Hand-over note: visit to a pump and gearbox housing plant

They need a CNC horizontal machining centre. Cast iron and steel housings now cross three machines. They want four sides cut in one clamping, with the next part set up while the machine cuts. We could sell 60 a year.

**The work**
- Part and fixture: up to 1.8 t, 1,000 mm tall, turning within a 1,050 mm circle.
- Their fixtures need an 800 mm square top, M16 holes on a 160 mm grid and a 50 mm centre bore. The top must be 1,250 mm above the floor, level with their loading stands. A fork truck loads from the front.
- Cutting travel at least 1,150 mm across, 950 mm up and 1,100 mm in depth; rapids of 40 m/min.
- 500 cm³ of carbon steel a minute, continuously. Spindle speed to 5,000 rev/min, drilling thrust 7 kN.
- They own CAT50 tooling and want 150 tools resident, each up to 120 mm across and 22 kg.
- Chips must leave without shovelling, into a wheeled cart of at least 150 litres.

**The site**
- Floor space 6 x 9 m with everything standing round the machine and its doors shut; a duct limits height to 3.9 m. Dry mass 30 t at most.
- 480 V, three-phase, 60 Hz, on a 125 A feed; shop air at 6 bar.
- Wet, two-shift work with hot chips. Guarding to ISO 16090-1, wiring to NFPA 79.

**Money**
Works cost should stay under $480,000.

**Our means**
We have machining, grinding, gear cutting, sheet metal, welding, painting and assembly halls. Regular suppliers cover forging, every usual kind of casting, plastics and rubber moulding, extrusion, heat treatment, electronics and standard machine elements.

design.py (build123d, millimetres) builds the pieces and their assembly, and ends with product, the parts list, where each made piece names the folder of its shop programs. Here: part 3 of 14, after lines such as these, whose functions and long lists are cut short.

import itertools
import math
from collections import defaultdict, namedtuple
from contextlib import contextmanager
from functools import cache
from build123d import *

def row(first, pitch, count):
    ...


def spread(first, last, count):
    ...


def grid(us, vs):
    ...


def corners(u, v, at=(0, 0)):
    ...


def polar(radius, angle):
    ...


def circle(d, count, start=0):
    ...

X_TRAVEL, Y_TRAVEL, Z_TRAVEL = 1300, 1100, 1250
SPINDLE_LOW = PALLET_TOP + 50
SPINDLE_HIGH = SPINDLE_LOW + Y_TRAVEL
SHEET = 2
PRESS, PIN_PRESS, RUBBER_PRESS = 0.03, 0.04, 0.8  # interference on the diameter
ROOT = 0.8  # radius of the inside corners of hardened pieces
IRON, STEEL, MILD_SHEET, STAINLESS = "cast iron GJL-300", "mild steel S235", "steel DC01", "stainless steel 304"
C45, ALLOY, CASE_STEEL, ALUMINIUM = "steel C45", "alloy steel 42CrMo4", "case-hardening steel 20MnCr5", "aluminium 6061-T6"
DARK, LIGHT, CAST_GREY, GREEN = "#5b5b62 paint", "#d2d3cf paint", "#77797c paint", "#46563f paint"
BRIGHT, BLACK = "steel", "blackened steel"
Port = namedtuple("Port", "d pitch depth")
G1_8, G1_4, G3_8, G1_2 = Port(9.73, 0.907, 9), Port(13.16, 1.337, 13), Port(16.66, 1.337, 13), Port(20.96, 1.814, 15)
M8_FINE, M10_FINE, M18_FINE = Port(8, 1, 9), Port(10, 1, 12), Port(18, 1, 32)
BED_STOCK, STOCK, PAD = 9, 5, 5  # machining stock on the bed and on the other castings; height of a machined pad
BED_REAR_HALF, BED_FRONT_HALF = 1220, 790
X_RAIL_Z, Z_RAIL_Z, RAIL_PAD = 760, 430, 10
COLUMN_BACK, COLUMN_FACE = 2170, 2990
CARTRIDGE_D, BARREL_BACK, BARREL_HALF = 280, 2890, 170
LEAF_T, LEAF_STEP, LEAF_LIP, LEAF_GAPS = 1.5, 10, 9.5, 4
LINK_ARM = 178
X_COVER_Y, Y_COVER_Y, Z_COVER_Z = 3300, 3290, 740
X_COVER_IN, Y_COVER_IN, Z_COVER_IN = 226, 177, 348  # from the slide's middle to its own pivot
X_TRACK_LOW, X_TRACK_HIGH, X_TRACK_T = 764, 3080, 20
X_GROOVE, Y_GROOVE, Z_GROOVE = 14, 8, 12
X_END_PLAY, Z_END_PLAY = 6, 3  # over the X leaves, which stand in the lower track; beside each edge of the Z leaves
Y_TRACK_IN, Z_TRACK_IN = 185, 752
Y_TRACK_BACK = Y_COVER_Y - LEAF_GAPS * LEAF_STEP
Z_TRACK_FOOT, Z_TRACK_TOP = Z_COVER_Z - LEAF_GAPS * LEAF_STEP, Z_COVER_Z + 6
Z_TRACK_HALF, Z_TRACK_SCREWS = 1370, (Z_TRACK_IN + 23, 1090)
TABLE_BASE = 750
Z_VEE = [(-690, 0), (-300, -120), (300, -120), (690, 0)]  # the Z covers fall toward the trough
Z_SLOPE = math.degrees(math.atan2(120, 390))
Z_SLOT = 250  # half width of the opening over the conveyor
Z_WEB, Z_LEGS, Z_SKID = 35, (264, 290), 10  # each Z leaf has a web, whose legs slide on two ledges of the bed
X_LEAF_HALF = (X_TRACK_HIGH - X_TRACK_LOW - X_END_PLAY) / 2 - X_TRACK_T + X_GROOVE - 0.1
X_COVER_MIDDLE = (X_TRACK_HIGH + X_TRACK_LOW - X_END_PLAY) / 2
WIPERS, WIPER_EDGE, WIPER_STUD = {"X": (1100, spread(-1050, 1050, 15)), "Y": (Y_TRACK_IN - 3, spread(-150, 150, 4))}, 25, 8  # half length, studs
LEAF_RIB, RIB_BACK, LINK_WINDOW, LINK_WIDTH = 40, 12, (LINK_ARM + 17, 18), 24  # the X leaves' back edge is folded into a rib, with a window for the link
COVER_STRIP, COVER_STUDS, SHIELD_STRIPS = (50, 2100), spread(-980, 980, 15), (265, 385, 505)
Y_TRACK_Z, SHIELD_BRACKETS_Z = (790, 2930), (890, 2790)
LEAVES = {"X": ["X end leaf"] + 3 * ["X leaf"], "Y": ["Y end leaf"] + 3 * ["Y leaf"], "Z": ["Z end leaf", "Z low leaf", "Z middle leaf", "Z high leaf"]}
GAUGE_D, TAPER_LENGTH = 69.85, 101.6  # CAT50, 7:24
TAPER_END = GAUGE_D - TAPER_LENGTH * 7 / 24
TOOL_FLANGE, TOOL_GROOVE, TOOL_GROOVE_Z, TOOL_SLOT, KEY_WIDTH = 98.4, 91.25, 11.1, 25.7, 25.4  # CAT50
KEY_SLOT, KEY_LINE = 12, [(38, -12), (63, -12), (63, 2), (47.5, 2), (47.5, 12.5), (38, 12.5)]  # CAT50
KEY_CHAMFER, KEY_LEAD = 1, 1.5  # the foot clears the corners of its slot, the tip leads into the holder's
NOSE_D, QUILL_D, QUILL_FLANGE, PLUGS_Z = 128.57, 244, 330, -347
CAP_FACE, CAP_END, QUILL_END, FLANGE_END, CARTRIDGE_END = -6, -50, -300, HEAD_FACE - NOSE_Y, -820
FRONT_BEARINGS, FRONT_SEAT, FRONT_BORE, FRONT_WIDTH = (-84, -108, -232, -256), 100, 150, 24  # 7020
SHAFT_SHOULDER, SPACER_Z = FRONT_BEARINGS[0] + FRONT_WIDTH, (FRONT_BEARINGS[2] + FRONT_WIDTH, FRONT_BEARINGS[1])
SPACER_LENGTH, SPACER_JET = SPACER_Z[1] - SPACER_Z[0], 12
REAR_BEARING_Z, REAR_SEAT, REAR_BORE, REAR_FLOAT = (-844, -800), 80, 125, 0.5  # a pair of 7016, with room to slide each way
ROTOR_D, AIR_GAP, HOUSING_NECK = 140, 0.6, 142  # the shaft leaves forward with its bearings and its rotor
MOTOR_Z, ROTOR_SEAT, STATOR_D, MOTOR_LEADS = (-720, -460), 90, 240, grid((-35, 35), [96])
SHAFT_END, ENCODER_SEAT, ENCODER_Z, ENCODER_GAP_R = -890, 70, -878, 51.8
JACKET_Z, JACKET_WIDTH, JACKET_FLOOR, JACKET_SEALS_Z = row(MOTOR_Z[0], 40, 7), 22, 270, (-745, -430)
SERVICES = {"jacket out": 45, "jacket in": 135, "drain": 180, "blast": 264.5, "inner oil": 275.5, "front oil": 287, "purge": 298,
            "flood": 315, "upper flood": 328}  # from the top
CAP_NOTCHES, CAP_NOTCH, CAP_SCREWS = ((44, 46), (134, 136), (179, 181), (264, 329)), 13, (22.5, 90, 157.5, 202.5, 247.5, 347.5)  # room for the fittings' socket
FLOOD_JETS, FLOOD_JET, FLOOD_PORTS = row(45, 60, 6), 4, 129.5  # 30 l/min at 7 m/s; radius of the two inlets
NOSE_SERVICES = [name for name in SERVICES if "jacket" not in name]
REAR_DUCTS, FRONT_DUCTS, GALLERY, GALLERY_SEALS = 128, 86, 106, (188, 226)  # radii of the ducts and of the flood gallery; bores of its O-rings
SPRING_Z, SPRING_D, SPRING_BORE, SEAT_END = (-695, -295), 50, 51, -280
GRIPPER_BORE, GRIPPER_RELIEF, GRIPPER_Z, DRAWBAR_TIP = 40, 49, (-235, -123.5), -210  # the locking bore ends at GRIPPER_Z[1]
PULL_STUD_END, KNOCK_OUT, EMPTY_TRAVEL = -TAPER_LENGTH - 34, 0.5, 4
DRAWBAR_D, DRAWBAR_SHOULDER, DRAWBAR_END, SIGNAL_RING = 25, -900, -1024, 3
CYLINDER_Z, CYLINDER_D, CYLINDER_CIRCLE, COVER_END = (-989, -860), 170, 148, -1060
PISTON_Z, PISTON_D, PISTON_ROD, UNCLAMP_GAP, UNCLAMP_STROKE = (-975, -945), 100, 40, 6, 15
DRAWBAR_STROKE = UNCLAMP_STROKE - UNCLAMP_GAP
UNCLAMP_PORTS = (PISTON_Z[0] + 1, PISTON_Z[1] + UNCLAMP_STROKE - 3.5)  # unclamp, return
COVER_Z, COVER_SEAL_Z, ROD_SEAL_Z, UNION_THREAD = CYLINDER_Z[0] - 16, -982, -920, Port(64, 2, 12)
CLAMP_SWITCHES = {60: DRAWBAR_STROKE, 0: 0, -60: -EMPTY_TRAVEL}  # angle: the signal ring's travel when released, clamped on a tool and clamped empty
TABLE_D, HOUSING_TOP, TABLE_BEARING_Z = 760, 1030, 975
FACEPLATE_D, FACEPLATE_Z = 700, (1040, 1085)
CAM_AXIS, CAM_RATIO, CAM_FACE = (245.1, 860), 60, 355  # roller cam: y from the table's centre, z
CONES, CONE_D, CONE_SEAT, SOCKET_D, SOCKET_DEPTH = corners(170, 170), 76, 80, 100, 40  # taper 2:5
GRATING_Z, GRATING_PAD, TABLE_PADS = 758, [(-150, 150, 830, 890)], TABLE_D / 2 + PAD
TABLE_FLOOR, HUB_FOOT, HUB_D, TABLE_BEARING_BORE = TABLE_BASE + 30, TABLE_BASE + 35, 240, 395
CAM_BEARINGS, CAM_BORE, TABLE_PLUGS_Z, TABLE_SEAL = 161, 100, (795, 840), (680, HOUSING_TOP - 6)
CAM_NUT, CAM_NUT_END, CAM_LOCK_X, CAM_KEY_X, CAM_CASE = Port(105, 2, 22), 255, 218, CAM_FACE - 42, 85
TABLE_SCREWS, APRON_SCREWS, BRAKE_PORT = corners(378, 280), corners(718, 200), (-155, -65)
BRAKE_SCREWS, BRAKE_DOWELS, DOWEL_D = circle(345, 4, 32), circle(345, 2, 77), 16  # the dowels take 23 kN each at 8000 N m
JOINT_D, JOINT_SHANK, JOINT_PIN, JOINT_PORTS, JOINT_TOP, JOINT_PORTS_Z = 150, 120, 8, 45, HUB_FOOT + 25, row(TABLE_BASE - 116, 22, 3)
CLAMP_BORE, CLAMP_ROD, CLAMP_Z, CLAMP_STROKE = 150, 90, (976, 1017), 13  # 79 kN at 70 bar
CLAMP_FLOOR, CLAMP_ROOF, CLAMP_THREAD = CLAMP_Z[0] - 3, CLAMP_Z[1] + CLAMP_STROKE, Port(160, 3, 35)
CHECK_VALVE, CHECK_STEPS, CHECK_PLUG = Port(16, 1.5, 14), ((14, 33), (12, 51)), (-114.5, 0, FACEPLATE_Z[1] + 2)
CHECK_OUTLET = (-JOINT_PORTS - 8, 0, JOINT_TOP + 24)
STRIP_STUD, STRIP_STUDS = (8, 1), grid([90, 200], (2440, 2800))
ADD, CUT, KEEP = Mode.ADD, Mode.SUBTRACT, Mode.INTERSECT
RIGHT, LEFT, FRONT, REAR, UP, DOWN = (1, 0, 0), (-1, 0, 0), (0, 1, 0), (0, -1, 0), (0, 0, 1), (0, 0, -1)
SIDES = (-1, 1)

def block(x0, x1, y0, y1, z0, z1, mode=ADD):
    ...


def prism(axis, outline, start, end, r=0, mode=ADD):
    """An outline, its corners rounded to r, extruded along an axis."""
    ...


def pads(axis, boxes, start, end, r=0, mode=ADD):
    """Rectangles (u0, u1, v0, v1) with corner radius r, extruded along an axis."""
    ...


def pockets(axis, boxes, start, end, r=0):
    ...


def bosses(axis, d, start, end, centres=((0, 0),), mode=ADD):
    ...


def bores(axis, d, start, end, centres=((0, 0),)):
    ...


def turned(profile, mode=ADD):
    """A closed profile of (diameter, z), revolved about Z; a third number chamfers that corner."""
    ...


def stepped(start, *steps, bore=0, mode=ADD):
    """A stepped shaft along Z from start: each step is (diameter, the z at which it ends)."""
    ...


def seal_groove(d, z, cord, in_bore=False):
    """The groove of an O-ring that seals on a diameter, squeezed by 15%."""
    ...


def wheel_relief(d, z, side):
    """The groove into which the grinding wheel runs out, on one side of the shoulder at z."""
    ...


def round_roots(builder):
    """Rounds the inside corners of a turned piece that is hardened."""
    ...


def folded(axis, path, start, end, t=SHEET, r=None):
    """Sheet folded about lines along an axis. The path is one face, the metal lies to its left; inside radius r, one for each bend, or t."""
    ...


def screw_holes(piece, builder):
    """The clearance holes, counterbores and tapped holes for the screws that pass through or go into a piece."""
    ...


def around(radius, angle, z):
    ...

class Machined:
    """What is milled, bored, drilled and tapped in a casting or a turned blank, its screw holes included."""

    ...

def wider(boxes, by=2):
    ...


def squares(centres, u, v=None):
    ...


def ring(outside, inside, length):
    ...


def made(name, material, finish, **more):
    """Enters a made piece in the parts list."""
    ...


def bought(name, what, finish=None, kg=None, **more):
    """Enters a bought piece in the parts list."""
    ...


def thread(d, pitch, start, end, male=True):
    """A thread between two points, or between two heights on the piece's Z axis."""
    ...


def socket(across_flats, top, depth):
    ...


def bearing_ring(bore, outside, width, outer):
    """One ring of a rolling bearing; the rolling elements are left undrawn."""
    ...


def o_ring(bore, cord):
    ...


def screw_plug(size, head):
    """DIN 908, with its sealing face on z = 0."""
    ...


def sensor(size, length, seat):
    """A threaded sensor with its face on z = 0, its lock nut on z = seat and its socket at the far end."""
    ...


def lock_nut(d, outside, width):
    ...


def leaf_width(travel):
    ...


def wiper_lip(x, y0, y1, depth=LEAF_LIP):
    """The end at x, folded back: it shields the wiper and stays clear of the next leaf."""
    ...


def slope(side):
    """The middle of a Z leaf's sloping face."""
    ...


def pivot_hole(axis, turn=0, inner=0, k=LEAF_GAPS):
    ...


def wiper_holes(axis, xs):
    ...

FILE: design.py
@bought("Z wiper", "way cover wiper 1400, polyurethane lip on a bonded carrier, cut to length", "black rubber", 0.15, material="rubber PU")
def make_z_wiper():
    """Follows the underside of a Z leaf, whose folds begin at x = 0; its lip presses on both slopes of the next leaf."""
    (knee, floor), edge = Z_VEE[2], Z_VEE[-1][0] - 10
    line = [(y, floor + (abs(y) - knee) * math.tan(math.radians(Z_SLOPE))) for y in (-edge, -knee, knee, edge)]
    under = [(y + math.copysign(LEAF_T * math.tan(math.radians(Z_SLOPE / 2)), y), z - LEAF_T) for y, z in line]
    with BuildPart() as part:
        for back, depth in ((-22, 4.5), (-1.5, LEAF_STEP + 0.2)):
            prism("X", under + [(y, z - depth) for y, z in line[::-1]], back, -0.5)
        block(-2, 0, -Z_SLOT - 5, Z_SLOT + 5, floor - 2 * LEAF_STEP, floor - 4.5, CUT)
    return part.part


def flat_leaf(piece, width, half, moving=False, rib=False):
    axis, (window, depth) = piece[0], LINK_WINDOW
    reach = WIPERS[axis][0]
    with BuildPart() as part:
        block(0, width - 2 * LEAF_T, -half, half, -LEAF_T, 0)
        if moving:
            fillet(part.edges().filter_by(Axis.Z), 6)
            wiper_lip(width, -reach, reach)
            wiper_holes(axis, [width - WIPER_EDGE])
        if rib:
            folded("Y", [(20, 0), (-RIB_BACK, 0), (-RIB_BACK, -LEAF_RIB)], -reach, reach, LEAF_T, 3)
            block(-RIB_BACK, 0, -window, window, -depth, 0, CUT)
        pivot_hole(axis)
        screw_holes(piece, part)
    return part.part


@made("X leaf", STAINLESS, "stainless steel")
def make_x_leaf():
    return flat_leaf("X leaf", leaf_width(X_TRAVEL), X_LEAF_HALF, moving=True, rib=True)


@made("X end leaf", STAINLESS, "stainless steel")
def make_x_end_leaf():
    return flat_leaf("X end leaf", leaf_width(X_TRAVEL) + 10, X_LEAF_HALF - X_GROOVE)


@made("Column shield", STAINLESS, "stainless steel")
def make_column_shield():
    half, high = X_COVER_IN + leaf_width(X_TRAVEL), X_LEAF_HALF - 20
    with BuildPart() as part:
        folded("Y", [(half, -LEAF_LIP), (half, 0), (-half, 0), (-half, -LEAF_LIP)], -high, high, LEAF_T, 2.5)
        pockets("Z", [(-180, 180, SPINDLE_LOW - 200 - X_COVER_MIDDLE, SPINDLE_HIGH + 200 - X_COVER_MIDDLE)], -LEAF_T, 0, 20)
        wiper_holes("X", [s * (half - WIPER_EDGE) for s in SIDES])
        for turn in (0, 180):
            pivot_hole("X", turn, X_COVER_IN)
        screw_holes("Column shield", part)
    return part.part


@made("Cover strip", STAINLESS, "#c4c6c8 steel")
def make_cover_strip():
    """Laps the seams of the inner walls, and stiffens the column's shield."""
    (width, length), (d, height), studs = COVER_STRIP, STRIP_STUD, grid([0], COVER_STUDS)
    with BuildPart() as part:
        block(-width / 2, width / 2, -length / 2, length / 2, 0, SHEET)
        with Machined("Cover strip", part):
            bosses("Z", d, SHEET, SHEET + height, studs)
            bores("Z", d, 0, height, studs)
    return part.part


def grooves(first, count):
    """Where the edges of count leaves run, the first with its face at first."""
    return [(face - LEAF_T - 0.25, face + 0.25) for face in row(first, -LEAF_STEP, count)]


@made("X track", "PA6 cast", "#8d9094 plastic")
def make_x_track():
    """The leaves glide in its oil-filled nylon; chips and coolant leave the grooves through the holes."""
    ways = grooves(-LEAF_STEP, LEAF_GAPS - 1)
    with BuildPart() as part:
        block(-1235, 1235, 3200 - X_COVER_Y, -4, 0, X_TRACK_T)
        pockets("X", [(*y, X_TRACK_T - X_GROOVE, X_TRACK_T) for y in ways], -1235, 1235)
        pockets("X", [(-54, -37, X_TRACK_T - 3, X_TRACK_T)], -1235, 1235)  # for the Y leaves, when the head is down on its buffer
        with Machined("X track", part) as cut:
            cut.holes_at("drill", "Z", 6, 0, X_TRACK_T, grid(spread(-600, 600, 9), [sum(y) / 2 for y in ways]))
    return part.part


@made("Y leaf", STAINLESS, "stainless steel")
def make_y_leaf():
    return flat_leaf("Y leaf", leaf_width(Y_TRAVEL), Y_TRACK_IN + Y_GROOVE - 0.2, moving=True)


@made("Y end leaf", STAINLESS, "stainless steel")
def make_y_end_leaf():
    return flat_leaf("Y end leaf", leaf_width(Y_TRAVEL) - 20, Y_TRACK_IN + 27)


@made("Head shield", STAINLESS, "stainless steel")
def make_head_shield():
    half, edge = Y_COVER_IN + leaf_width(Y_TRAVEL), Y_TRACK_IN + Y_GROOVE - 0.5
    with BuildPart() as part:
        block(2 * LEAF_T - half, half - 2 * LEAF_T, -edge, edge, -LEAF_T, 0)
        bores("Z", 331, -LEAF_T, 0)
        for s, turn in zip(SIDES, (180, 0)):
            wiper_lip(s * half, 3 - Y_TRACK_IN, Y_TRACK_IN - 3)
            wiper_holes("Y", [s * (half - WIPER_EDGE)])
            pivot_hole("Y", turn, Y_COVER_IN)
        screw_holes("Head shield", part)
    return part.part


@made("Y track", ALUMINIUM, "aluminium")
def make_y_track():
    half = (Y_TRACK_Z[1] - Y_TRACK_Z[0]) / 2
    with BuildPart() as part:
        block(0, 27, Y_TRACK_BACK - Y_COVER_Y, X_COVER_Y - LEAF_T - Y_COVER_Y, -half, half)
        pockets("Z", [(0, Y_GROOVE, *y) for y in grooves(0, LEAF_GAPS)], -half, half)
        screw_holes("Y track", part)
    return part.part


@made("Shield bracket", STEEL, CAST_GREY)
def make_shield_bracket():
    """Stands the Y tracks off the column"""
    reach = Y_TRACK_BACK - LEAF_T - COLUMN_FACE
    with BuildPart() as part:
        folded("X", [(6, -55), (6, 0), (reach, 0), (reach, 55)], -212, 212, 6)
        pockets("Z", [(-140, 140, 60, reach - 60)], 0, 6, 20)
        screw_holes("Shield bracket", part)
    return part.part


def vee_sheet(x0, x1, half):
    folded("X", [(half, 0), *Z_VEE[::-1], (-half, 0)], x0, x1, LEAF_T)


def vee_lips(x):
    """The end at x is folded down onto the next leaf, on both slopes and on both rims."""
    end = x + math.copysign(2 * LEAF_T, x)
    with BuildPart(mode=Mode.PRIVATE) as lip:
        wiper_lip(end, -198, 198, polar(LEAF_STEP, Z_SLOPE)[0] - 0.05)
    with Locations(*[slope(side) for side in SIDES]):
        add(lip.part)
    for side in SIDES:
        wiper_lip(end, side * (Z_VEE[-1][0] + 6), side * (Z_TRACK_IN - Z_END_PLAY))


def vee_leaf(piece, half=Z_TRACK_IN + Z_GROOVE - Z_END_PLAY, extra=0):
    width, k, (near, far), floor = leaf_width(Z_TRAVEL) + extra, LEAVES["Z"].index(piece), Z_LEGS, Z_VEE[1][1]
    web, foot = -2 * LEAF_T, Z_RAIL_Z + 0.05 - Z_TRACK_FOOT - k * LEAF_STEP
    with BuildPart() as part:
        vee_sheet(0, width, half)
        pockets("Z", [(40, width + 20, -Z_SLOT, Z_SLOT)], -130, 0, 10)
        folded("Y", [(20, floor), (web, floor), (web, foot), (web + Z_SKID, foot)], -far, far, LEAF_T)
        pockets("X", [(-near, near, foot - 40, floor - Z_WEB)], web, web + Z_SKID, 30)
        if k:
            vee_lips(width)
        pivot_hole("Z", k=k)
        screw_holes(piece, part)
    return part.part


@made("Z low leaf", STAINLESS, "stainless steel")
def make_z_low_leaf():
    return vee_leaf("Z low leaf")


@made("Z middle leaf", STAINLESS, "stainless steel")
def make_z_middle_leaf():
    return vee_leaf("Z middle leaf")


@made("Z high leaf", STAINLESS, "stainless steel")
def make_z_high_leaf():
    return vee_leaf("Z high leaf")


@made("Z end leaf", STAINLESS, "stainless steel")
def make_z_end_leaf():
    """Clamped under the tracks; it reaches over the window of the motor bracket."""
    return vee_leaf("Z end leaf", Z_TRACK_SCREWS[0] + 8, 28)


@made("Table apron", STAINLESS, "stainless steel")
def make_table_apron():
    """One of two halves that meet under the table"""
    half = Z_COVER_IN + leaf_width(Z_TRAVEL)
    with BuildPart() as part:
        vee_sheet(-half, half, Z_TRACK_IN + Z_GROOVE - Z_END_PLAY)
        pockets("Z", [(-337, 337, -360, 360), *[(s * 385, s * (half + 40), -Z_SLOT, Z_SLOT) for s in SIDES]], -130, 0, 30)
        with BuildSketch(slope(1) * Pos(0, -146, 0)):
            RectangleRounded(2 * 337, 100, 30)
        extrude(amount=2 * LEAF_T, both=True, mode=CUT)
        for s, turn in zip(SIDES, (180, 0)):
            vee_lips(s * half)
            pivot_hole("Z", turn, Z_COVER_IN)
        split(bisect_by=Plane.ZX)
        screw_holes("Table apron", part)
    return part.part


@made("Z track", ALUMINIUM, "aluminium")
def make_z_track():
    with BuildPart() as part:
        block(0, BED_FRONT_HALF - Z_TRACK_IN, -Z_TRACK_HALF, Z_TRACK_HALF, Z_TRACK_FOOT - Z_COVER_Z, Z_TRACK_TOP - Z_COVER_Z)
        pockets("Y", [(0, Z_GROOVE, *z) for z in grooves(0, LEAF_GAPS)], -Z_TRACK_HALF, Z_TRACK_HALF)
        screw_holes("Z track", part)
    return part.part


PANTOGRAPH = "way cover pantograph, zinc-plated scissor links with bushed pivots"


def link(eye, stud):
    """Lies behind a leaf with its pivot in the leaf's hole; an eye and a stud at its ends join it to the next links. The first one's pivot is riveted over."""
    arm, step = LINK_ARM, polar(LEAF_STEP, Z_SLOPE)[0]
    with BuildPart() as part:
        pads("Z", [(-arm * stud - 6, arm * eye + 6, -6, 6)], -6, -3, 5)
        if eye and stud:
            prism("Z", [(-arm, -5), (0, -LINK_WIDTH / 2), (arm, -5), (arm, 5), (0, LINK_WIDTH / 2), (-arm, 5)], -6, -3)
        stepped(-3, (10, -LEAF_T - 0.1), (6, 0.1), (6, 2) if eye else (8, 1.2))
        if stud:
            bosses("Z", 10, -3, step - 6.1, [(-arm, 0)])
            bosses("Z", 6, step - 6.1, LEAF_STEP - 2.5, [(-arm, 0)])
        if eye:
            bores("Z", 6.05, -6, -3, [(arm, 0)])
    return part.part


@bought("Long first link", PANTOGRAPH, "zinc steel", set=True)
def make_long_first_link():
    return link(eye=False, stud=True)


@bought("Long link", PANTOGRAPH, "zinc steel")
def make_long_link():
    return link(eye=True, stud=True)


@bought("Long last link", PANTOGRAPH, "zinc steel")
def make_long_last_link():
    return link(eye=True, stud=False)


# ---------------------------------------------------------------- Spindle
# Every line plugs into the housing's rear face. Its duct runs under the jacket to the flange, where a plugged cross hole leads it in to the quill.

@made("Spindle housing", C45, "#6d6f78 paint")
def make_spindle_housing():
    pilot, oil_rings = CARTRIDGE_D - 0.04, {"front oil": SPACER_Z[1] - SPACER_JET, "inner oil": SPACER_Z[0] + SPACER_JET}
    with BuildPart() as part:
        turned([(FRONT_BORE, CAP_END, 1), (QUILL_D, CAP_END, 1), (QUILL_D, QUILL_END), (QUILL_FLANGE - 6, QUILL_END), (QUILL_FLANGE, QUILL_END - 32),
                (QUILL_FLANGE, FLANGE_END, 1), (pilot, FLANGE_END), (pilot, CARTRIDGE_END, 2), (STATOR_D, CARTRIDGE_END, 1), (STATOR_D, MOTOR_Z[1]),
                (232, MOTOR_Z[1]), (232, -405), (HOUSING_NECK, -405), (HOUSING_NECK, FRONT_BEARINGS[-1]), (FRONT_BORE, FRONT_BEARINGS[-1])])
        stepped(-93, (QUILL_D, -87), bore=QUILL_D - 2, mode=CUT)
        for z in JACKET_Z:  # oil jacket
            stepped(z, (CARTRIDGE_D, z + JACKET_WIDTH), bore=JACKET_FLOOR, mode=CUT)
        for z in JACKET_SEALS_Z:
            seal_groove(CARTRIDGE_D, z, 4)
        stepped(CAP_END - 6, (2 * GALLERY + 8, CAP_END), bore=2 * GALLERY - 8, mode=CUT)  # feeds the flood jets
        for bore in GALLERY_SEALS:
            stepped(CAP_END - 2, (bore + 5.5, CAP_END), bore=bore - 0.5, mode=CUT)
        with Machined("Spindle housing", part) as cut:
            for k, (z, next_z) in enumerate(zip(JACKET_Z, JACKET_Z[1:])):  # the oil crosses the lands below and above in turn
                side = 1 if k % 2 else -1
                cut.mill("X", [(-45, 45, z + JACKET_WIDTH - 2, next_z + 2)], side * (JACKET_FLOOR / 2 + 0.5), side * CARTRIDGE_D / 2)
            for name, angle in SERVICES.items():
                end = {"jacket in": JACKET_Z[-1] + JACKET_WIDTH / 2, "jacket out": JACKET_Z[0] + JACKET_WIDTH / 2}.get(name, PLUGS_Z)
                bore, duct = (8, GALLERY) if "flood" in name or name not in NOSE_SERVICES else (5, FRONT_DUCTS)
                inlet, radius = (G1_4, FLOOD_PORTS) if "flood" in name else (G1_8, REAR_DUCTS)
                cut.port(inlet, around(radius, angle, CARTRIDGE_END), around(radius, angle, end))
                cut.hole("drill", bore, around(REAR_DUCTS, angle, CARTRIDGE_END), around(REAR_DUCTS, angle, end + 5))
                if name in NOSE_SERVICES:
                    cut.port(M10_FINE, around(QUILL_FLANGE / 2, angle, end), around(65 if name == "drain" else duct - 5, angle, end), 7)
                    cut.hole("drill", bore, around(duct, angle, CAP_END), around(duct, angle, end - 5))
                else:
                    cut.hole("drill", 7, around(JACKET_FLOOR / 2 + 1, angle, end), around(REAR_DUCTS, angle, end))
                if name in oil_rings:
                    cut.hole("drill", 3, around(FRONT_BORE / 2 - 2, angle, oil_rings[name] + 3), around(duct, angle, oil_rings[name] - 16))
    return part.part


@bought("Jacket seal", "ORING 272x4")
def make_jacket_seal():
    return o_ring(272, 4)


@bought("Inner gallery seal", "ORING 188x2.5")
def make_inner_gallery_seal():
    return o_ring(GALLERY_SEALS[0], 2.5)


@bought("Outer gallery seal", "ORING 226x2.5")
def make_outer_gallery_seal():
    return o_ring(GALLERY_SEALS[1], 2.5)


@bought("Duct plug", "taper pipe plug DIN 906, M10 x 1", BLACK, threads=[thread(*M10_FINE[:2], -8, 0)])
def make_duct_plug():
    with BuildPart() as part:
        stepped(-8, (M10_FINE.d, 0))
        socket(5, 0, 4)
    return part.part


@made("Spindle shaft", CASE_STEEL, BRIGHT, threads=[thread(FRONT_SEAT, 2, -280, FRONT_BEARINGS[-1] - 3)])
def make_spindle_shaft():
    nut = FRONT_BEARINGS[-1]
    with BuildPart() as part:
        turned([(SPRING_BORE, SHAFT_END, 1), (ENCODER_SEAT, SHAFT_END, 1), (ENCODER_SEAT, REAR_BEARING_Z[0] + 1), (REAR_SEAT, REAR_BEARING_Z[0] + 1, 1),
                (REAR_SEAT, REAR_BEARING_Z[1]), (88, REAR_BEARING_Z[1]), (88, MOTOR_Z[0] - 14), (ROTOR_SEAT, MOTOR_Z[0] - 10), (ROTOR_SEAT, MOTOR_Z[1]),
                (96, MOTOR_Z[1]),
                (96, -282), (FRONT_SEAT, -280), (FRONT_SEAT, nut - 3), (97, nut - 3), (97, nut + 1), (FRONT_SEAT, nut + 1), (FRONT_SEAT, SHAFT_SHOULDER),
                (115, SHAFT_SHOULDER), (115, -45), (NOSE_D, -45), (NOSE_D, 0),
                (GAUGE_D, 0), (TAPER_END, -TAPER_LENGTH), (TAPER_END, -104),  # CAT50 spindle
                (GRIPPER_RELIEF, -104), (GRIPPER_RELIEF, GRIPPER_Z[1] + 4), (GRIPPER_BORE, GRIPPER_Z[1]), (GRIPPER_BORE, SEAT_END), (SPRING_BORE, SEAT_END)])
        for d, z in ((ENCODER_SEAT, REAR_BEARING_Z[0] + 1), (REAR_SEAT, REAR_BEARING_Z[1]), (ROTOR_SEAT, MOTOR_Z[1]), (FRONT_SEAT, SHAFT_SHOULDER)):
            wheel_relief(d, z, -1)
        round_roots(part)
        with Machined("Spindle shaft", part) as cut:
            cut.slot("X", (-KEY_WIDTH / 2, KEY_WIDTH / 2, -KEY_SLOT, KEY_SLOT), -80, 80, ROOT)
    return part.part


@made("Drive key", ALLOY, BLACK)
def make_drive_key():
    with BuildPart() as part:
        prism("Y", KEY_LINE, -KEY_WIDTH / 2, KEY_WIDTH / 2)
        chamfer(part.edges().filter_by(Axis.X).group_by(Axis.Z)[0], KEY_CHAMFER)
        chamfer(part.edges().filter_by(Axis.X).group_by(Axis.Z)[-1], KEY_LEAD)
        screw_holes("Drive key", part)
    return part.part


@made("Nose cap", C45, "chrome")
def make_nose_cap():
    """Clamps the outer rings, closes the labyrinth and carries the ring of flood jets."""
    rim, spigot, purge, drain = QUILL_D - 8, FRONT_BORE - 0.1, -20, -35
    with BuildPart() as part:
        turned([(129.2, CAP_FACE), (195, CAP_FACE), (rim, -36), (rim, CAP_END), (spigot, CAP_END), (spigot, SHAFT_SHOULDER, 1), (136, SHAFT_SHOULDER), (136, -47),
                (129.2, -47)])
        for z in (purge, drain):  # air blows out through the front groove; what still gets in leaves by the rear one
            stepped(z - 3, (138, z + 3), mode=CUT)
        with Machined("Nose cap", part) as cut:
            for angle in row(0, 30, 12):  # for a hook spanner, which breaks the cap from its sealant
                cut.hole("drill", 6, around(rim / 2, angle, -42), around(rim / 2 - 5, angle, -42))
            for angle in FLOOD_JETS:
                cut.hole("drill", FLOOD_JET, around(GALLERY + 0.6, angle, CAP_END - 2), around(92.4, angle, CAP_FACE + 2))
            cut.hole("drill", 4, around(FRONT_DUCTS + 0.5, SERVICES["blast"], CAP_END - 2), around(74, SERVICES["blast"], CAP_FACE + 2))
            for name, z in (("purge", purge), ("drain", drain)):
                cut.hole("drill", 4, around(FRONT_DUCTS + 2, SERVICES[name], CAP_END - 2.5), around(67, SERVICES[name], z + 1))
    return part.part


SPINDLE_BEARING = "matched tandem pair of angular contact spindle bearings 7020, 100 x 150 x 48, P4"
REAR_PAIR = "matched pair of angular contact spindle bearings 7016, back to back, 80 x 125 x 44, P4, light preload, sealed and greased for life"
SPINDLE_MOTOR = "built-in spindle motor, 480 V 30/22 kW, 350 N m, 6000 rpm: stator, and rotor with oil-release ports and balancing rings"


@bought("Spindle bearing outer", SPINDLE_BEARING, BRIGHT, 1.6)
def make_spindle_bearing_outer():
    return bearing_ring(100, 150, 48, outer=True)


@bought("Spindle bearing inner", SPINDLE_BEARING, BRIGHT, 0.9)
def make_spindle_bearing_inner():
    return bearing_ring(100, 150, 48, outer=False)


@bought("Rear bearing outer", REAR_PAIR, BRIGHT, 1.1)
def make_rear_bearing_outer():
    return bearing_ring(80, 125, 44, outer=True)


@bought("Rear bearing inner", REAR_PAIR, BRIGHT, 0.6)
def make_rear_bearing_inner():
    return bearing_ring(80, 125, 44, outer=False)


@made("Inner spacer", "bearing steel 100Cr6", BRIGHT)
def make_inner_spacer():
    with BuildPart() as part:
        turned([(FRONT_SEAT + 0.05, 0, 1), (114, 0, 0.5), (114, SPACER_LENGTH, 0.5), (FRONT_SEAT + 0.05, SPACER_LENGTH, 1)])
    return part.part


@made("Outer spacer", "bearing steel 100Cr6", BRIGHT)
def make_outer_spacer():
    """A groove and three jets at each end bring oil-air to a pair of bearings"""
    jets = (SPACER_JET, SPACER_LENGTH - SPACER_JET)
    with BuildPart() as part:
        turned([(130, 0, 0.5), (FRONT_BORE - 0.05, 0, 1), (FRONT_BORE - 0.05, SPACER_LENGTH, 1), (130, SPACER_LENGTH, 0.5)])
        for z in jets:
            stepped(z - 4, (FRONT_BORE, z + 4), bore=FRONT_BORE - 4, mode=CUT)
        round_roots(part)
        with Machined("Outer spacer", part) as cut:
            for z, angle in grid(jets, row(30, 120, 3)):
                cut.hole("drill", 2, around(FRONT_BORE / 2 - 2, angle, z), around(63, angle, z))
    return part.part


@bought("Spindle lock nut", "precision lock nut KMK20 with locking screws, M100 x 2", BLACK, 0.7, threads=[thread(100, 2, 0, 18, male=False)])
def make_spindle_lock_nut():
    with BuildPart() as part:
        add(lock_nut(100, 130, 16))
        stepped(16, (115, 18), bore=100)
    return part.part


MOTOR_TAILS = CYLINDER_Z[1] - 15


@bought("Spindle stator", SPINDLE_MOTOR, "copper", 60)
def make_spindle_stator():
    with BuildPart() as part:
        stepped(MOTOR_Z[0] - 55, (226, MOTOR_Z[0]), (STATOR_D + 3 * PRESS, MOTOR_Z[1]), (226, MOTOR_Z[1] + 50), bore=ROTOR_D + 2 * AIR_GAP)
        bosses("Z", 20, MOTOR_TAILS, MOTOR_Z[0] - 55, MOTOR_LEADS)  # the winding's tails, sleeved, with their terminals
    return part.part


@bought("Spindle rotor", SPINDLE_MOTOR, BRIGHT, 18)
def make_spindle_rotor():
    back, front = MOTOR_Z
    with BuildPart() as part:
        stepped(back, (ROTOR_D, front), bore=ROTOR_SEAT - 2 * PRESS)
        bores("Z", 5, back, back + 30, circle(ROTOR_SEAT + 12, 2))  # oil under pressure floats it off its seat
        for z, depth in ((back, 8), (front, -8)):
            bores("Z", 5, z, z + depth, circle(ROTOR_D - 16, 12, 15))  # for balancing screws
    return part.part


def cap_notch(first, last):
    """Opens the rear cap's rim round the ports between two angles."""
    with BuildSketch(mode=Mode.PRIVATE) as notch:
        with BuildLine():
            CenterArc((0, 0), REAR_DUCTS, first, last - first)
            CenterArc((0, 0), QUILL_FLANGE / 2, first, last - first)
            for angle in (first, last):
                Line(polar(REAR_DUCTS, angle), polar(QUILL_FLANGE / 2, angle))
        make_face()
        offset(amount=CAP_NOTCH)
    return notch.sketch.face()


@made("Rear cap", C45, BLACK)
def make_rear_cap():
    """The rear bearings' outer rings slide in its hub as the shaft warms"""
    back, spigot, hub, lip, bore = CYLINDER_Z[1], CARTRIDGE_END + 8, REAR_BEARING_Z[1] + 4, REAR_BEARING_Z[1] + REAR_FLOAT, REAR_BORE + 0.01
    with BuildPart() as part:
        turned([(bore, back, 1), (CARTRIDGE_D - 5, back, 1), (CARTRIDGE_D - 5, CARTRIDGE_END), (STATOR_D - 0.04, CARTRIDGE_END),
                (STATOR_D - 0.04, spigot, 1), (165, spigot), (165, hub, 1), (114, hub, 1), (114, lip), (bore, lip)])
        with Machined("Rear cap", part) as cut:
            cut.holes_at("drill", "Z", 26, back, spigot, MOTOR_LEADS)
        for angles in CAP_NOTCHES:
            extrude(Pos(0, 0, back) * cap_notch(*angles), CARTRIDGE_END + 0.5 - back, dir=UP, mode=CUT)
    return part.part


@bought("Encoder wheel", "measuring wheel, 256 teeth, with reference mark", BRIGHT, 0.9)
def make_encoder_wheel():
    with BuildPart() as part:
        stepped(ENCODER_Z - 6, (103.2, ENCODER_Z + 6), (90, REAR_BEARING_Z[0]), bore=ENCODER_SEAT - 2 * PRESS)
    return part.part


@bought("Encoder head", "encoder sensor M18 x 1 for a measuring wheel, sine and cosine, 5 V, with lock nut", "stainless steel", 0.08,
        threads=[thread(*M18_FINE[:2], 0, 33)])
def make_encoder_head():
    return sensor(M18_FINE, 45, CYLINDER_D / 2 - ENCODER_GAP_R)


@made("Spring seat", ALLOY, BLACK)
def make_spring_seat():
    """Guides the drawbar; its nose stops the gripper when no tool is in"""
    nose = GRIPPER_Z[0] - EMPTY_TRAVEL
    with BuildPart() as part:
        turned([(DRAWBAR_D, SPRING_Z[1], 1), (SPRING_BORE + PRESS, SPRING_Z[1], 0.5), (SPRING_BORE + PRESS, SEAT_END, 1), (GRIPPER_BORE - 1, SEAT_END),
                (GRIPPER_BORE - 1, nose, 1), (DRAWBAR_D, nose, 0.5)])
    return part.part


@bought("Disc spring stack", "stack of disc springs 50 x 25.4 x 3, 62 pairs, 19 kN at 400 mm, free length 440", BLACK, 4)
def make_disc_spring_stack():
    return ring(SPRING_D, 25.4, SPRING_Z[1] - SPRING_Z[0])


@made("Drawbar", ALLOY, BRIGHT,
      threads=[thread(20, 1.5, GRIPPER_Z[0] + 4, DRAWBAR_TIP), thread(16, 1.5, DRAWBAR_END, DRAWBAR_END + 20, male=False)])
def make_drawbar():
    rod, land = DRAWBAR_D - 0.06, SPRING_BORE - 0.08
    with BuildPart() as part:
        turned([(0, DRAWBAR_END), (24, DRAWBAR_END, 0.5), (24, DRAWBAR_SHOULDER), (land, DRAWBAR_SHOULDER, 1), (land, SPRING_Z[0], 0.5), (rod, SPRING_Z[0]),
                (rod, GRIPPER_Z[0], 0.5), (17.6, GRIPPER_Z[0]), (17.6, GRIPPER_Z[0] + 4), (20, GRIPPER_Z[0] + 4), (20, DRAWBAR_TIP, 1.2), (0, DRAWBAR_TIP)])
        wheel_relief(DRAWBAR_D, SPRING_Z[0], 1)
        round_roots(part)
        with Machined("Drawbar", part) as cut:
            cut.port(Port(16, 1.5, 20), (0, 0, DRAWBAR_END), (0, 0, DRAWBAR_TIP), 8)
    return part.part


@bought("Gripper", "collet gripper for CAT50 pull studs, four spring-steel fingers set 3.6 open, with ejector and coolant tube", BLACK, 0.55, material="spring steel",
        threads=[thread(20, 1.5, GRIPPER_Z[0], DRAWBAR_TIP + 2, male=False)])
def make_gripper():
    """Drawn shut in the locking bore. After 8 of the stroke the claws have sprung clear of the knob; after 8.5 the ejector meets the stud."""
    guide, root, heel, claw = GRIPPER_BORE - 0.1, DRAWBAR_TIP + 6, GRIPPER_Z[1] - 4.5, PULL_STUD_END + 9
    ejector, tube = PULL_STUD_END - DRAWBAR_STROKE + KNOCK_OUT, PULL_STUD_END + 8
    with BuildPart() as part:
        turned([(guide, GRIPPER_Z[0]), (guide, root - 4), (32.6, root), (32.6, heel - 3.2), (guide, heel), (guide, claw + 6), (25, claw + 6), (21.2, claw + 4),
                (21.2, claw), (28.2, claw - 0.9), (28.2, root), (5, root), (5, DRAWBAR_TIP + 2), (20, DRAWBAR_TIP + 2), (20, GRIPPER_Z[0])])
        pockets("Z", [(u * 6, u * guide, v * 6, v * guide) for u, v in corners(1, 1)], root + 1, claw + 6)
        stepped(root, (16, ejector), (7.95, tube), bore=5)  # the tube slides in the stud's seal
    return part.part

@made("Unclamp cylinder", C45, BLACK)
def make_unclamp_cylinder():
    (back, front), floor, r, spigot = CYLINDER_Z, PISTON_Z[1] + UNCLAMP_STROKE, CYLINDER_D / 2, REAR_BEARING_Z[0] - REAR_FLOAT
    with BuildPart() as part:
        turned([(PISTON_D + 2, back), (CYLINDER_D, back, 1), (CYLINDER_D, front, 1), (REAR_BORE - 0.04, front), (REAR_BORE - 0.04, spigot, 1),
                (110, spigot), (110, floor + 20),
                (PISTON_ROD, floor + 20, 0.5), (PISTON_ROD, floor, 0.5), (PISTON_D, floor), (PISTON_D, back + 3)])
        seal_groove(PISTON_ROD, ROD_SEAL_Z, 3, in_bore=True)
        with Machined("Unclamp cylinder", part) as cut:
            for z in UNCLAMP_PORTS:
                cut.port(G3_8, (r, 0, z), (PISTON_D / 2 - 2, 0, z), 6)
            cut.port(M18_FINE, (r, 0, ENCODER_Z), (0, 0, ENCODER_Z))
    return part.part


@made("Unclamp piston", ALLOY, BRIGHT)
def make_unclamp_piston():
    (back, front), nose = PISTON_Z, DRAWBAR_SHOULDER - UNCLAMP_GAP
    crown, rod = [d - 0.05 for d in (PISTON_D, PISTON_ROD)]
    with BuildPart() as part:
        turned([(27, COVER_Z), (rod - 2, COVER_Z), (rod, COVER_Z + 3), (rod, back), (60, back), (60, back + 3), (crown, back + 3, 0.5), (crown, front - 3, 0.5),
                (68, front - 3), (68, front), (rod, front), (rod, nose - 3), (rod - 2, nose), (27, nose)])
        seal_groove(PISTON_D, (back + front) / 2, 4)
        wheel_relief(PISTON_ROD, back, -1)
        wheel_relief(PISTON_ROD, front, 1)
        round_roots(part)
    return part.part


@bought("Piston seal", "ORING 92.5x4")
def make_piston_seal():
    return o_ring(92.5, 4)


@bought("Rod seal", "ORING 39.5x3")
def make_rod_seal():
    return o_ring(39.5, 3)


@made("Cylinder cover", C45, BLACK, threads=[thread(*UNION_THREAD[:2], COVER_END, COVER_END + UNION_THREAD.depth, male=False)])
def make_cylinder_cover():
    """Its lantern carries the three clamp switches and the rotary union"""
    spigot, relief = PISTON_D - 0.04, COVER_END + UNION_THREAD.depth
    with BuildPart() as part:
        turned([(UNION_THREAD.d, COVER_END, 0.5), (90, COVER_END, 1), (90, COVER_Z), (CYLINDER_D, COVER_Z, 1), (CYLINDER_D, CYLINDER_Z[0], 1),
                (spigot, CYLINDER_Z[0]),
                (spigot, PISTON_Z[0], 0.5), (PISTON_ROD, PISTON_Z[0], 0.5), (PISTON_ROD, COVER_Z), (61, COVER_Z), (61, relief + 4),
                (UNION_THREAD.d + 1, relief + 4),
                (UNION_THREAD.d + 1, relief), (UNION_THREAD.d, relief)])
        seal_groove(PISTON_D, COVER_SEAL_Z, 4)
        seal_groove(PISTON_ROD, COVER_SEAL_Z, 3, in_bore=True)
        with Machined("Cylinder cover", part) as cut:
            for angle, travel in CLAMP_SWITCHES.items():
                z = DRAWBAR_END - SIGNAL_RING / 2 + travel
                cut.hole("tap", M8_FINE.d, around(45, angle, z), around(29, angle, z), M8_FINE.pitch)
            cut.port(G1_8, around(45, 180, COVER_END + 24), around(29, 180, COVER_END + 24), 6)  # drains the union's leakage
    return part.part


@made("Signal ring", C45, BLACK)
def make_signal_ring():
    with BuildPart() as part:
        turned([(16.1, 0, 0.5), (58, 0, 0.5), (58, SIGNAL_RING, 0.5), (16.1, SIGNAL_RING, 0.5)])
    return part.part


@bought("Proximity switch", "inductive sensor M8 x 1, 24 V, PNP, with lock nut", "stainless steel", 0.02, threads=[thread(*M8_FINE[:2], 0, 15)])
def make_proximity_switch():
    return sensor(M8_FINE, 30, 15)


ROTARY_UNION = "bearingless coolant rotary union with a floating seal for 15 of drawbar travel, rotor M16 x 1.5, port G3/8, 70 bar, 10000 rpm"
UNION_SEAT, UNION_SEAL = DRAWBAR_END - SIGNAL_RING, COVER_END + UNION_THREAD.depth
UNION_TUBE = UNION_SEAL - 20


@bought("Union rotor", ROTARY_UNION, BRIGHT, 0.08, threads=[thread(16, 1.5, UNION_SEAT, UNION_SEAT + 22)])
def make_union_rotor():
    with BuildPart() as part:
        prism("Z", circle(24 / math.cos(math.pi / 6), 6), UNION_SEAT - 12, UNION_SEAT)
        stepped(UNION_TUBE, (13.95, UNION_SEAT), (16, UNION_SEAT + 22))
        bores("Z", 8, UNION_TUBE, UNION_SEAT + 22)
    return part.part


@bought("Rotary union", ROTARY_UNION, "aluminium", 0.5, threads=[thread(*UNION_THREAD[:2], COVER_END, UNION_SEAL - 2)])
def make_rotary_union():
    with BuildPart() as part:
        stepped(COVER_END - 60, (48, COVER_END - 10), (80, COVER_END), (UNION_THREAD.d, UNION_SEAL - 2), (22, UNION_SEAL), bore=8)
        bores("Z", 14, UNION_TUBE - EMPTY_TRAVEL - 1, UNION_SEAL)
        bores("Z", G3_8.d, COVER_END - 60, COVER_END - 60 + G3_8.depth)
    return part.part


@bought("Tool holder", "CAT50 tool holder with pull stud and drill, bored for coolant", BRIGHT, 3.4, prop=True)
def make_tool_holder():
    end = -TAPER_LENGTH
    with BuildPart() as part:
        turned([(8, end - 34), (22, end - 34), (28, end - 31), (28, end - 25.9), (21, end - 25), (21, end - 5), (36, end - 5), (36, end), (TAPER_END, end),
                (GAUGE_D, 0), (GAUGE_D, 3.2), (TOOL_FLANGE, 3.2), (TOOL_FLANGE, 7.1), (TOOL_GROOVE, 9.2), (TOOL_GROOVE, 13), (TOOL_FLANGE, 15.1),
                (TOOL_FLANGE, 19.1), (70, 19.1), (70, 35), (24, 45), (24, 100), (8, 100), (8, 160), (3, 162), (3, 90), (8, 88)])
        pockets("Z", [(s * 37.7, s * 55, -TOOL_SLOT / 2, TOOL_SLOT / 2) for s in SIDES], 3, 20)
    return part.part


# ---------------------------------------------------------------- Rotary table and pallets

@made("Table housing", IRON, CAST_GREY)
def make_table_housing():
    """The roller cam runs in its oil bath."""
    base, deck = [(-395, 395, -335, 335)], TABLE_BEARING_Z - 35
    setter_pad, plug_pad = [(-150, 150, 800, 900)], [(-25, 25, TABLE_PLUGS_Z[0] - 25, TABLE_PLUGS_Z[1] + 25)]
    case, key_pad = CAM_AXIS[0] + CAM_CASE, [(CAM_LOCK_X - 18, CAM_KEY_X + 22, CAM_AXIS[1] - 22, CAM_AXIS[1] + 22)]
    with BuildPart() as part:
        pads("Z", base, TABLE_BASE - STOCK, HUB_FOOT, 20)
        turned([(0, TABLE_BASE - STOCK), (TABLE_D, TABLE_BASE - STOCK), (TABLE_D, HOUSING_TOP - 40), (FACEPLATE_D, HOUSING_TOP),
                (FACEPLATE_D, HOUSING_TOP + STOCK), (0, HOUSING_TOP + STOCK)])
        pads("Y", GRATING_PAD, -TABLE_PADS - STOCK, -330, 10)
        pads("Y", plug_pad, 330, TABLE_PADS + STOCK, 20)
        pads("X", setter_pad, -400 - STOCK, -330, 10)
        turned([(0, TABLE_FLOOR + STOCK), (400, TABLE_FLOOR + STOCK), (410, TABLE_FLOOR), (TABLE_D - 60, TABLE_FLOOR, 6), (TABLE_D - 60, HOUSING_TOP - 45, 20),
                (590, HOUSING_TOP - 45, 15), (590, deck, 15), (0, deck)], CUT)
        pads("X", squares([CAM_AXIS], CAM_CASE), -215, CAM_FACE - PAD, 15)  # cam case
        pads("Y", key_pad, case - 1, case + PAD + STOCK, 10)
        pads("Z", [(-132, 132, 300, 352), (-245, -200, 255, 285)], TABLE_FLOOR, CAM_AXIS[1] + 85)
        pads("X", squares([CAM_AXIS], 70), CAM_FACE - PAD, CAM_FACE + STOCK, 10)
        stepped(TABLE_BASE - STOCK, (JOINT_D - 2 * STOCK, TABLE_FLOOR + STOCK), (456, TABLE_BEARING_Z + STOCK), (525 - 2 * STOCK, HOUSING_TOP + STOCK), mode=CUT)
        bores("X", CAM_BORE - 2 * STOCK, -CAM_BEARINGS - 14, CAM_FACE + STOCK, [CAM_AXIS])
        with Machined("Table housing", part) as cut:
            cut.mill("Z", squares([(0, 0)], 400), TABLE_BASE, TABLE_BASE - STOCK)
            cut.mill("Z", squares([(0, 0)], 400), HOUSING_TOP, HOUSING_TOP + STOCK)
            cut.mill("Y", wider(GRATING_PAD), -TABLE_PADS, -TABLE_PADS - STOCK)
            cut.mill("Y", wider(plug_pad), TABLE_PADS, TABLE_PADS + STOCK)
            cut.mill("X", wider(setter_pad), -400, -400 - STOCK)
            cut.mill("X", squares([CAM_AXIS], 72), CAM_FACE, CAM_FACE + STOCK)
            for d, top, floor in ((TABLE_SEAL[0], HOUSING_TOP, TABLE_SEAL[1]), (525, TABLE_SEAL[1], TABLE_BEARING_Z), (384, TABLE_FLOOR + STOCK, TABLE_FLOOR),
                                  (JOINT_D, TABLE_FLOOR, TABLE_BASE)):
                cut.holes_at("fit", "Z", d, top, floor)
            for d, floor in ((110, CAM_FACE - 8), (CAM_NUT.d + 1, CAM_NUT_END), (CAM_BORE, -CAM_BEARINGS)):  # servo 130 input
                cut.holes_at("fit", "X", d, CAM_FACE, floor, [CAM_AXIS])
            cut.holes_at("tap", "X", CAM_NUT.d, CAM_NUT_END, CAM_NUT_END - CAM_NUT.depth - 4, [CAM_AXIS], CAM_NUT.pitch)
            cut.mill("Y", wider(key_pad), case + PAD, case + PAD + STOCK)
            cut.holes_at("tap", "Y", 10, case + PAD, CAM_AXIS[0] + CAM_BORE / 2 - 1, [(CAM_LOCK_X, CAM_AXIS[1])])
            cut.port(G1_2, (CAM_KEY_X, case + PAD, CAM_AXIS[1]), (CAM_KEY_X, CAM_AXIS[0] + 45, CAM_AXIS[1]), 18)  # the key's way to the coupling
            cut.holes_at("fit", "Z", DOWEL_D, TABLE_FLOOR, TABLE_FLOOR - 20, BRAKE_DOWELS)
            cut.holes_at("tap", "Z", 16, TABLE_SEAL[1], TABLE_SEAL[1] - 26, circle(580, 4, 45))  # for eye bolts
            cut.port(G1_4, (*BRAKE_PORT, TABLE_BASE), (*BRAKE_PORT, TABLE_FLOOR), 6)
            for y, z in zip((220, 280), TABLE_PLUGS_Z):  # drain; fill and level
                cut.port(G1_2, (0, TABLE_PADS, z), (0, y, z), 16)
    return part.part


@bought("Oil plug", "screw plug DIN 908 with sealing ring, G1/2", BLACK, threads=[thread(*G1_2[:2], 3 - G1_2.depth, 0)])
def make_oil_plug():
    return screw_plug(G1_2, 26)


@bought("Table seal", "axial lip seal 680, NBR", "black rubber", 0.35, material="rubber NBR")
def make_table_seal():
    d, lip = TABLE_SEAL[0], FACEPLATE_Z[0] - TABLE_SEAL[1] + 0.4
    with BuildPart() as part:
        turned([(d - 24, 0), (d + 0.3, 0), (d + 0.3, 8), (d - 12, 8), (d + 8, lip), (d + 2, lip), (d - 24, 8)])
    return part.part


@made("Cam sleeve", C45, BLACK, threads=[thread(*CAM_NUT[:2], CAM_NUT_END - CAM_NUT.depth, CAM_NUT_END)])
def make_cam_sleeve():
    """A pin spanner screws it against the outer ring until the cam's bearings have their preload; a set screw locks it"""
    bore, land, start = CAM_BORE - 18, CAM_BORE - 0.1, CAM_NUT_END - CAM_NUT.depth
    with BuildPart() as part:
        turned([(bore, CAM_BEARINGS, 2), (land, CAM_BEARINGS, 1), (land, start), (CAM_NUT.d, start, 1.2), (CAM_NUT.d, CAM_NUT_END, 1.2), (bore, CAM_NUT_END, 0.5)])
        with Machined("Cam sleeve", part) as cut:
            cut.holes_at("drill", "Z", 5, CAM_NUT_END, CAM_NUT_END - 6, circle(bore + 10, 4))
    return part.part


@made("Servo cover", STAINLESS, "stainless steel")
def make_servo_cover():
    """A hood over the table's servo and its sockets, open below"""
    top, front, back, low, start, end = CAM_AXIS[1] + CAM_CASE + 3, CAM_AXIS[0] + CAM_CASE + 25, -35, 790, TABLE_D / 2 + 22, CAM_FACE + 275
    with BuildPart() as part:
        folded("X", [(front, low), (front, top), (back, top), (back, low)], start, end - 10, 3)
        folded("Y", [(end, low), (end, top), (start, top)], back + 10, front - 10, 3)
        block(CAM_FACE - 95, start, back + 10, front - 10, top - 3, top)
        bores("Z", TABLE_D + 4, top - 3, top)
        screw_holes("Servo cover", part)
    return part.part


@made("Faceplate", "ductile iron GJS-600", BRIGHT,
      threads=[thread(*CLAMP_THREAD[:2], FACEPLATE_Z[1] - CLAMP_THREAD.depth + 7, FACEPLATE_Z[1], male=False)])
def make_faceplate():
    """Its hub is the barrel of the pallet clamp."""
    (under, top), turret, shoulder, relief = FACEPLATE_Z, CAM_AXIS[1] + 30, TABLE_BEARING_Z + 5, FACEPLATE_Z[1] - CLAMP_THREAD.depth
    over, seat, spigot = 2 * STOCK, FACEPLATE_Z[1] - 27, TABLE_BEARING_BORE - 0.15  # it is clocked true before its screws are tightened
    with BuildPart() as part:
        turned([(0, HUB_FOOT - STOCK), (HUB_D + over, HUB_FOOT - STOCK), (HUB_D + over, turret - STOCK, 6), (340 + over, turret - STOCK),
                (340 + over, shoulder - STOCK, 6),
                (TABLE_BEARING_BORE + over, shoulder - STOCK), (TABLE_BEARING_BORE + over, under - STOCK, 6), (FACEPLATE_D + over, under - STOCK),
                (FACEPLATE_D + over, top + STOCK),
                (CLAMP_BORE - over, top + STOCK), (CLAMP_BORE - over, CLAMP_FLOOR + STOCK, 10), (0, CLAMP_FLOOR + STOCK)])
        with Machined("Faceplate", part) as cut:  # all but the rim
            turned([(JOINT_SHANK, HUB_FOOT, 2), (HUB_D, HUB_FOOT, 2), (HUB_D, turret), (340, turret, 1), (340, shoulder), (spigot, shoulder, 2), (spigot, under),
                    (FACEPLATE_D, under, 1), (FACEPLATE_D, top, 2), (CLAMP_THREAD.d, top, 0.5), (CLAMP_THREAD.d, relief + 7), (CLAMP_THREAD.d + 1, relief + 7),
                    (CLAMP_THREAD.d + 1, relief),
                    (CLAMP_BORE + 3, relief), (CLAMP_BORE, relief - 4), (CLAMP_BORE, CLAMP_FLOOR), (0, CLAMP_FLOOR), (0, JOINT_TOP), (JOINT_SHANK, JOINT_TOP)], KEEP)
            cut.holes_at("fit", "Z", CONE_SEAT, top, seat, CONES)
            cut.holes_at("tap", "Z", 16, top, top - 26, circle(580, 2))  # for eye bolts
            cut.holes_at("fit", "Z", JOINT_PIN, JOINT_TOP, JOINT_TOP + 10, [(0, JOINT_PORTS)])
            # From the rotary joint: oil under and over the clamp's piston, air to the four cones
            cut.hole("drill", 10, (JOINT_PORTS, 0, JOINT_TOP), (JOINT_PORTS, 0, CLAMP_FLOOR))
            for d, depth in CHECK_STEPS:  # the clamping oil passes a check valve, which the oil under the piston opens
                cut.holes_at("fit", "Z", d, JOINT_TOP + depth - 19, JOINT_TOP + depth, [(-JOINT_PORTS, 0)])
            cut.port(CHECK_VALVE, (-JOINT_PORTS, 0, JOINT_TOP), (-JOINT_PORTS, 0, CLAMP_FLOOR))
            cut.holes_at("drill", "Z", 5, JOINT_TOP + CHECK_STEPS[-1][1], CLAMP_FLOOR, [(-JOINT_PORTS, 0)])
            cut.port(M10_FINE, CHECK_PLUG, CHECK_OUTLET, 8)
            cut.hole("drill", 6, (4 - CLAMP_BORE / 2, 0, CLAMP_ROOF), (-97, 0, CLAMP_ROOF - 20.5))
            cut.hole("drill", 20, (0, 0, JOINT_TOP), (0, 0, turret + 10))
            for angle in row(45, 90, 4):
                cut.hole("drill", 6, around(212, angle, seat + 6), around(6, angle, turret - 6))
        with Locations(Plane(CHECK_OUTLET, z_dir=Vector(CHECK_OUTLET) - Vector(CHECK_PLUG))):  # the drill's point breaks into the valve's bore
            Cone(4, 0, 2.4, align=(Align.CENTER, Align.CENTER, Align.MIN), mode=CUT)
    return part.part


ROTARY_JOINT = "plug-in rotary joint, two oil passages 70 bar and one air passage, with angle encoder 5 V"


@bought("Joint stator", ROTARY_JOINT, BRIGHT, 9)
def make_joint_stator():
    with BuildPart() as part:
        stepped(TABLE_BASE - 130, (130, TABLE_BASE), (JOINT_D + 2 * PRESS, TABLE_FLOOR), (170, TABLE_FLOOR + 4))
        stepped(TABLE_BASE - 110, (70, TABLE_BASE - 90), (60, TABLE_FLOOR + 4), mode=CUT)
        bores("X", G1_4.d, -65, G1_4.depth - 65, grid([0], JOINT_PORTS_Z))
    return part.part


@bought("Joint rotor", ROTARY_JOINT, BRIGHT, 5)
def make_joint_rotor():
    with BuildPart() as part:
        stepped(TABLE_BASE - 109.95, (69.95, TABLE_BASE - 90.05), (59.95, HUB_FOOT), (JOINT_SHANK - 0.06, JOINT_TOP))
        bosses("Z", JOINT_PIN - 0.1, JOINT_TOP, JOINT_TOP + 8, [(0, JOINT_PORTS)])  # drive pin
        bores("Z", 8, HUB_FOOT + 5, JOINT_TOP, grid((-JOINT_PORTS, 0, JOINT_PORTS), [0]))
    return part.part


@bought("Check valve", "pilot-operated check valve, screw-in insert M16 x 1.5 with seals, leak-free, 15 l/min, 350 bar", BRIGHT, 0.04,
        threads=[thread(*CHECK_VALVE[:2], 1, 11)])
def make_check_valve():
    (body, shoulder), (nose, floor) = CHECK_STEPS
    with BuildPart() as part:
        stepped(1, (CHECK_VALVE.d, 11), (body - 0.04, 21), (10, shoulder + 5), (nose - 0.04, floor - 1))
        socket(6, 7, 6)
        bores("Z", 5, 1, shoulder - 3)
        bores("X", 4, -body, body, [(0, shoulder - 6)])
    return part.part
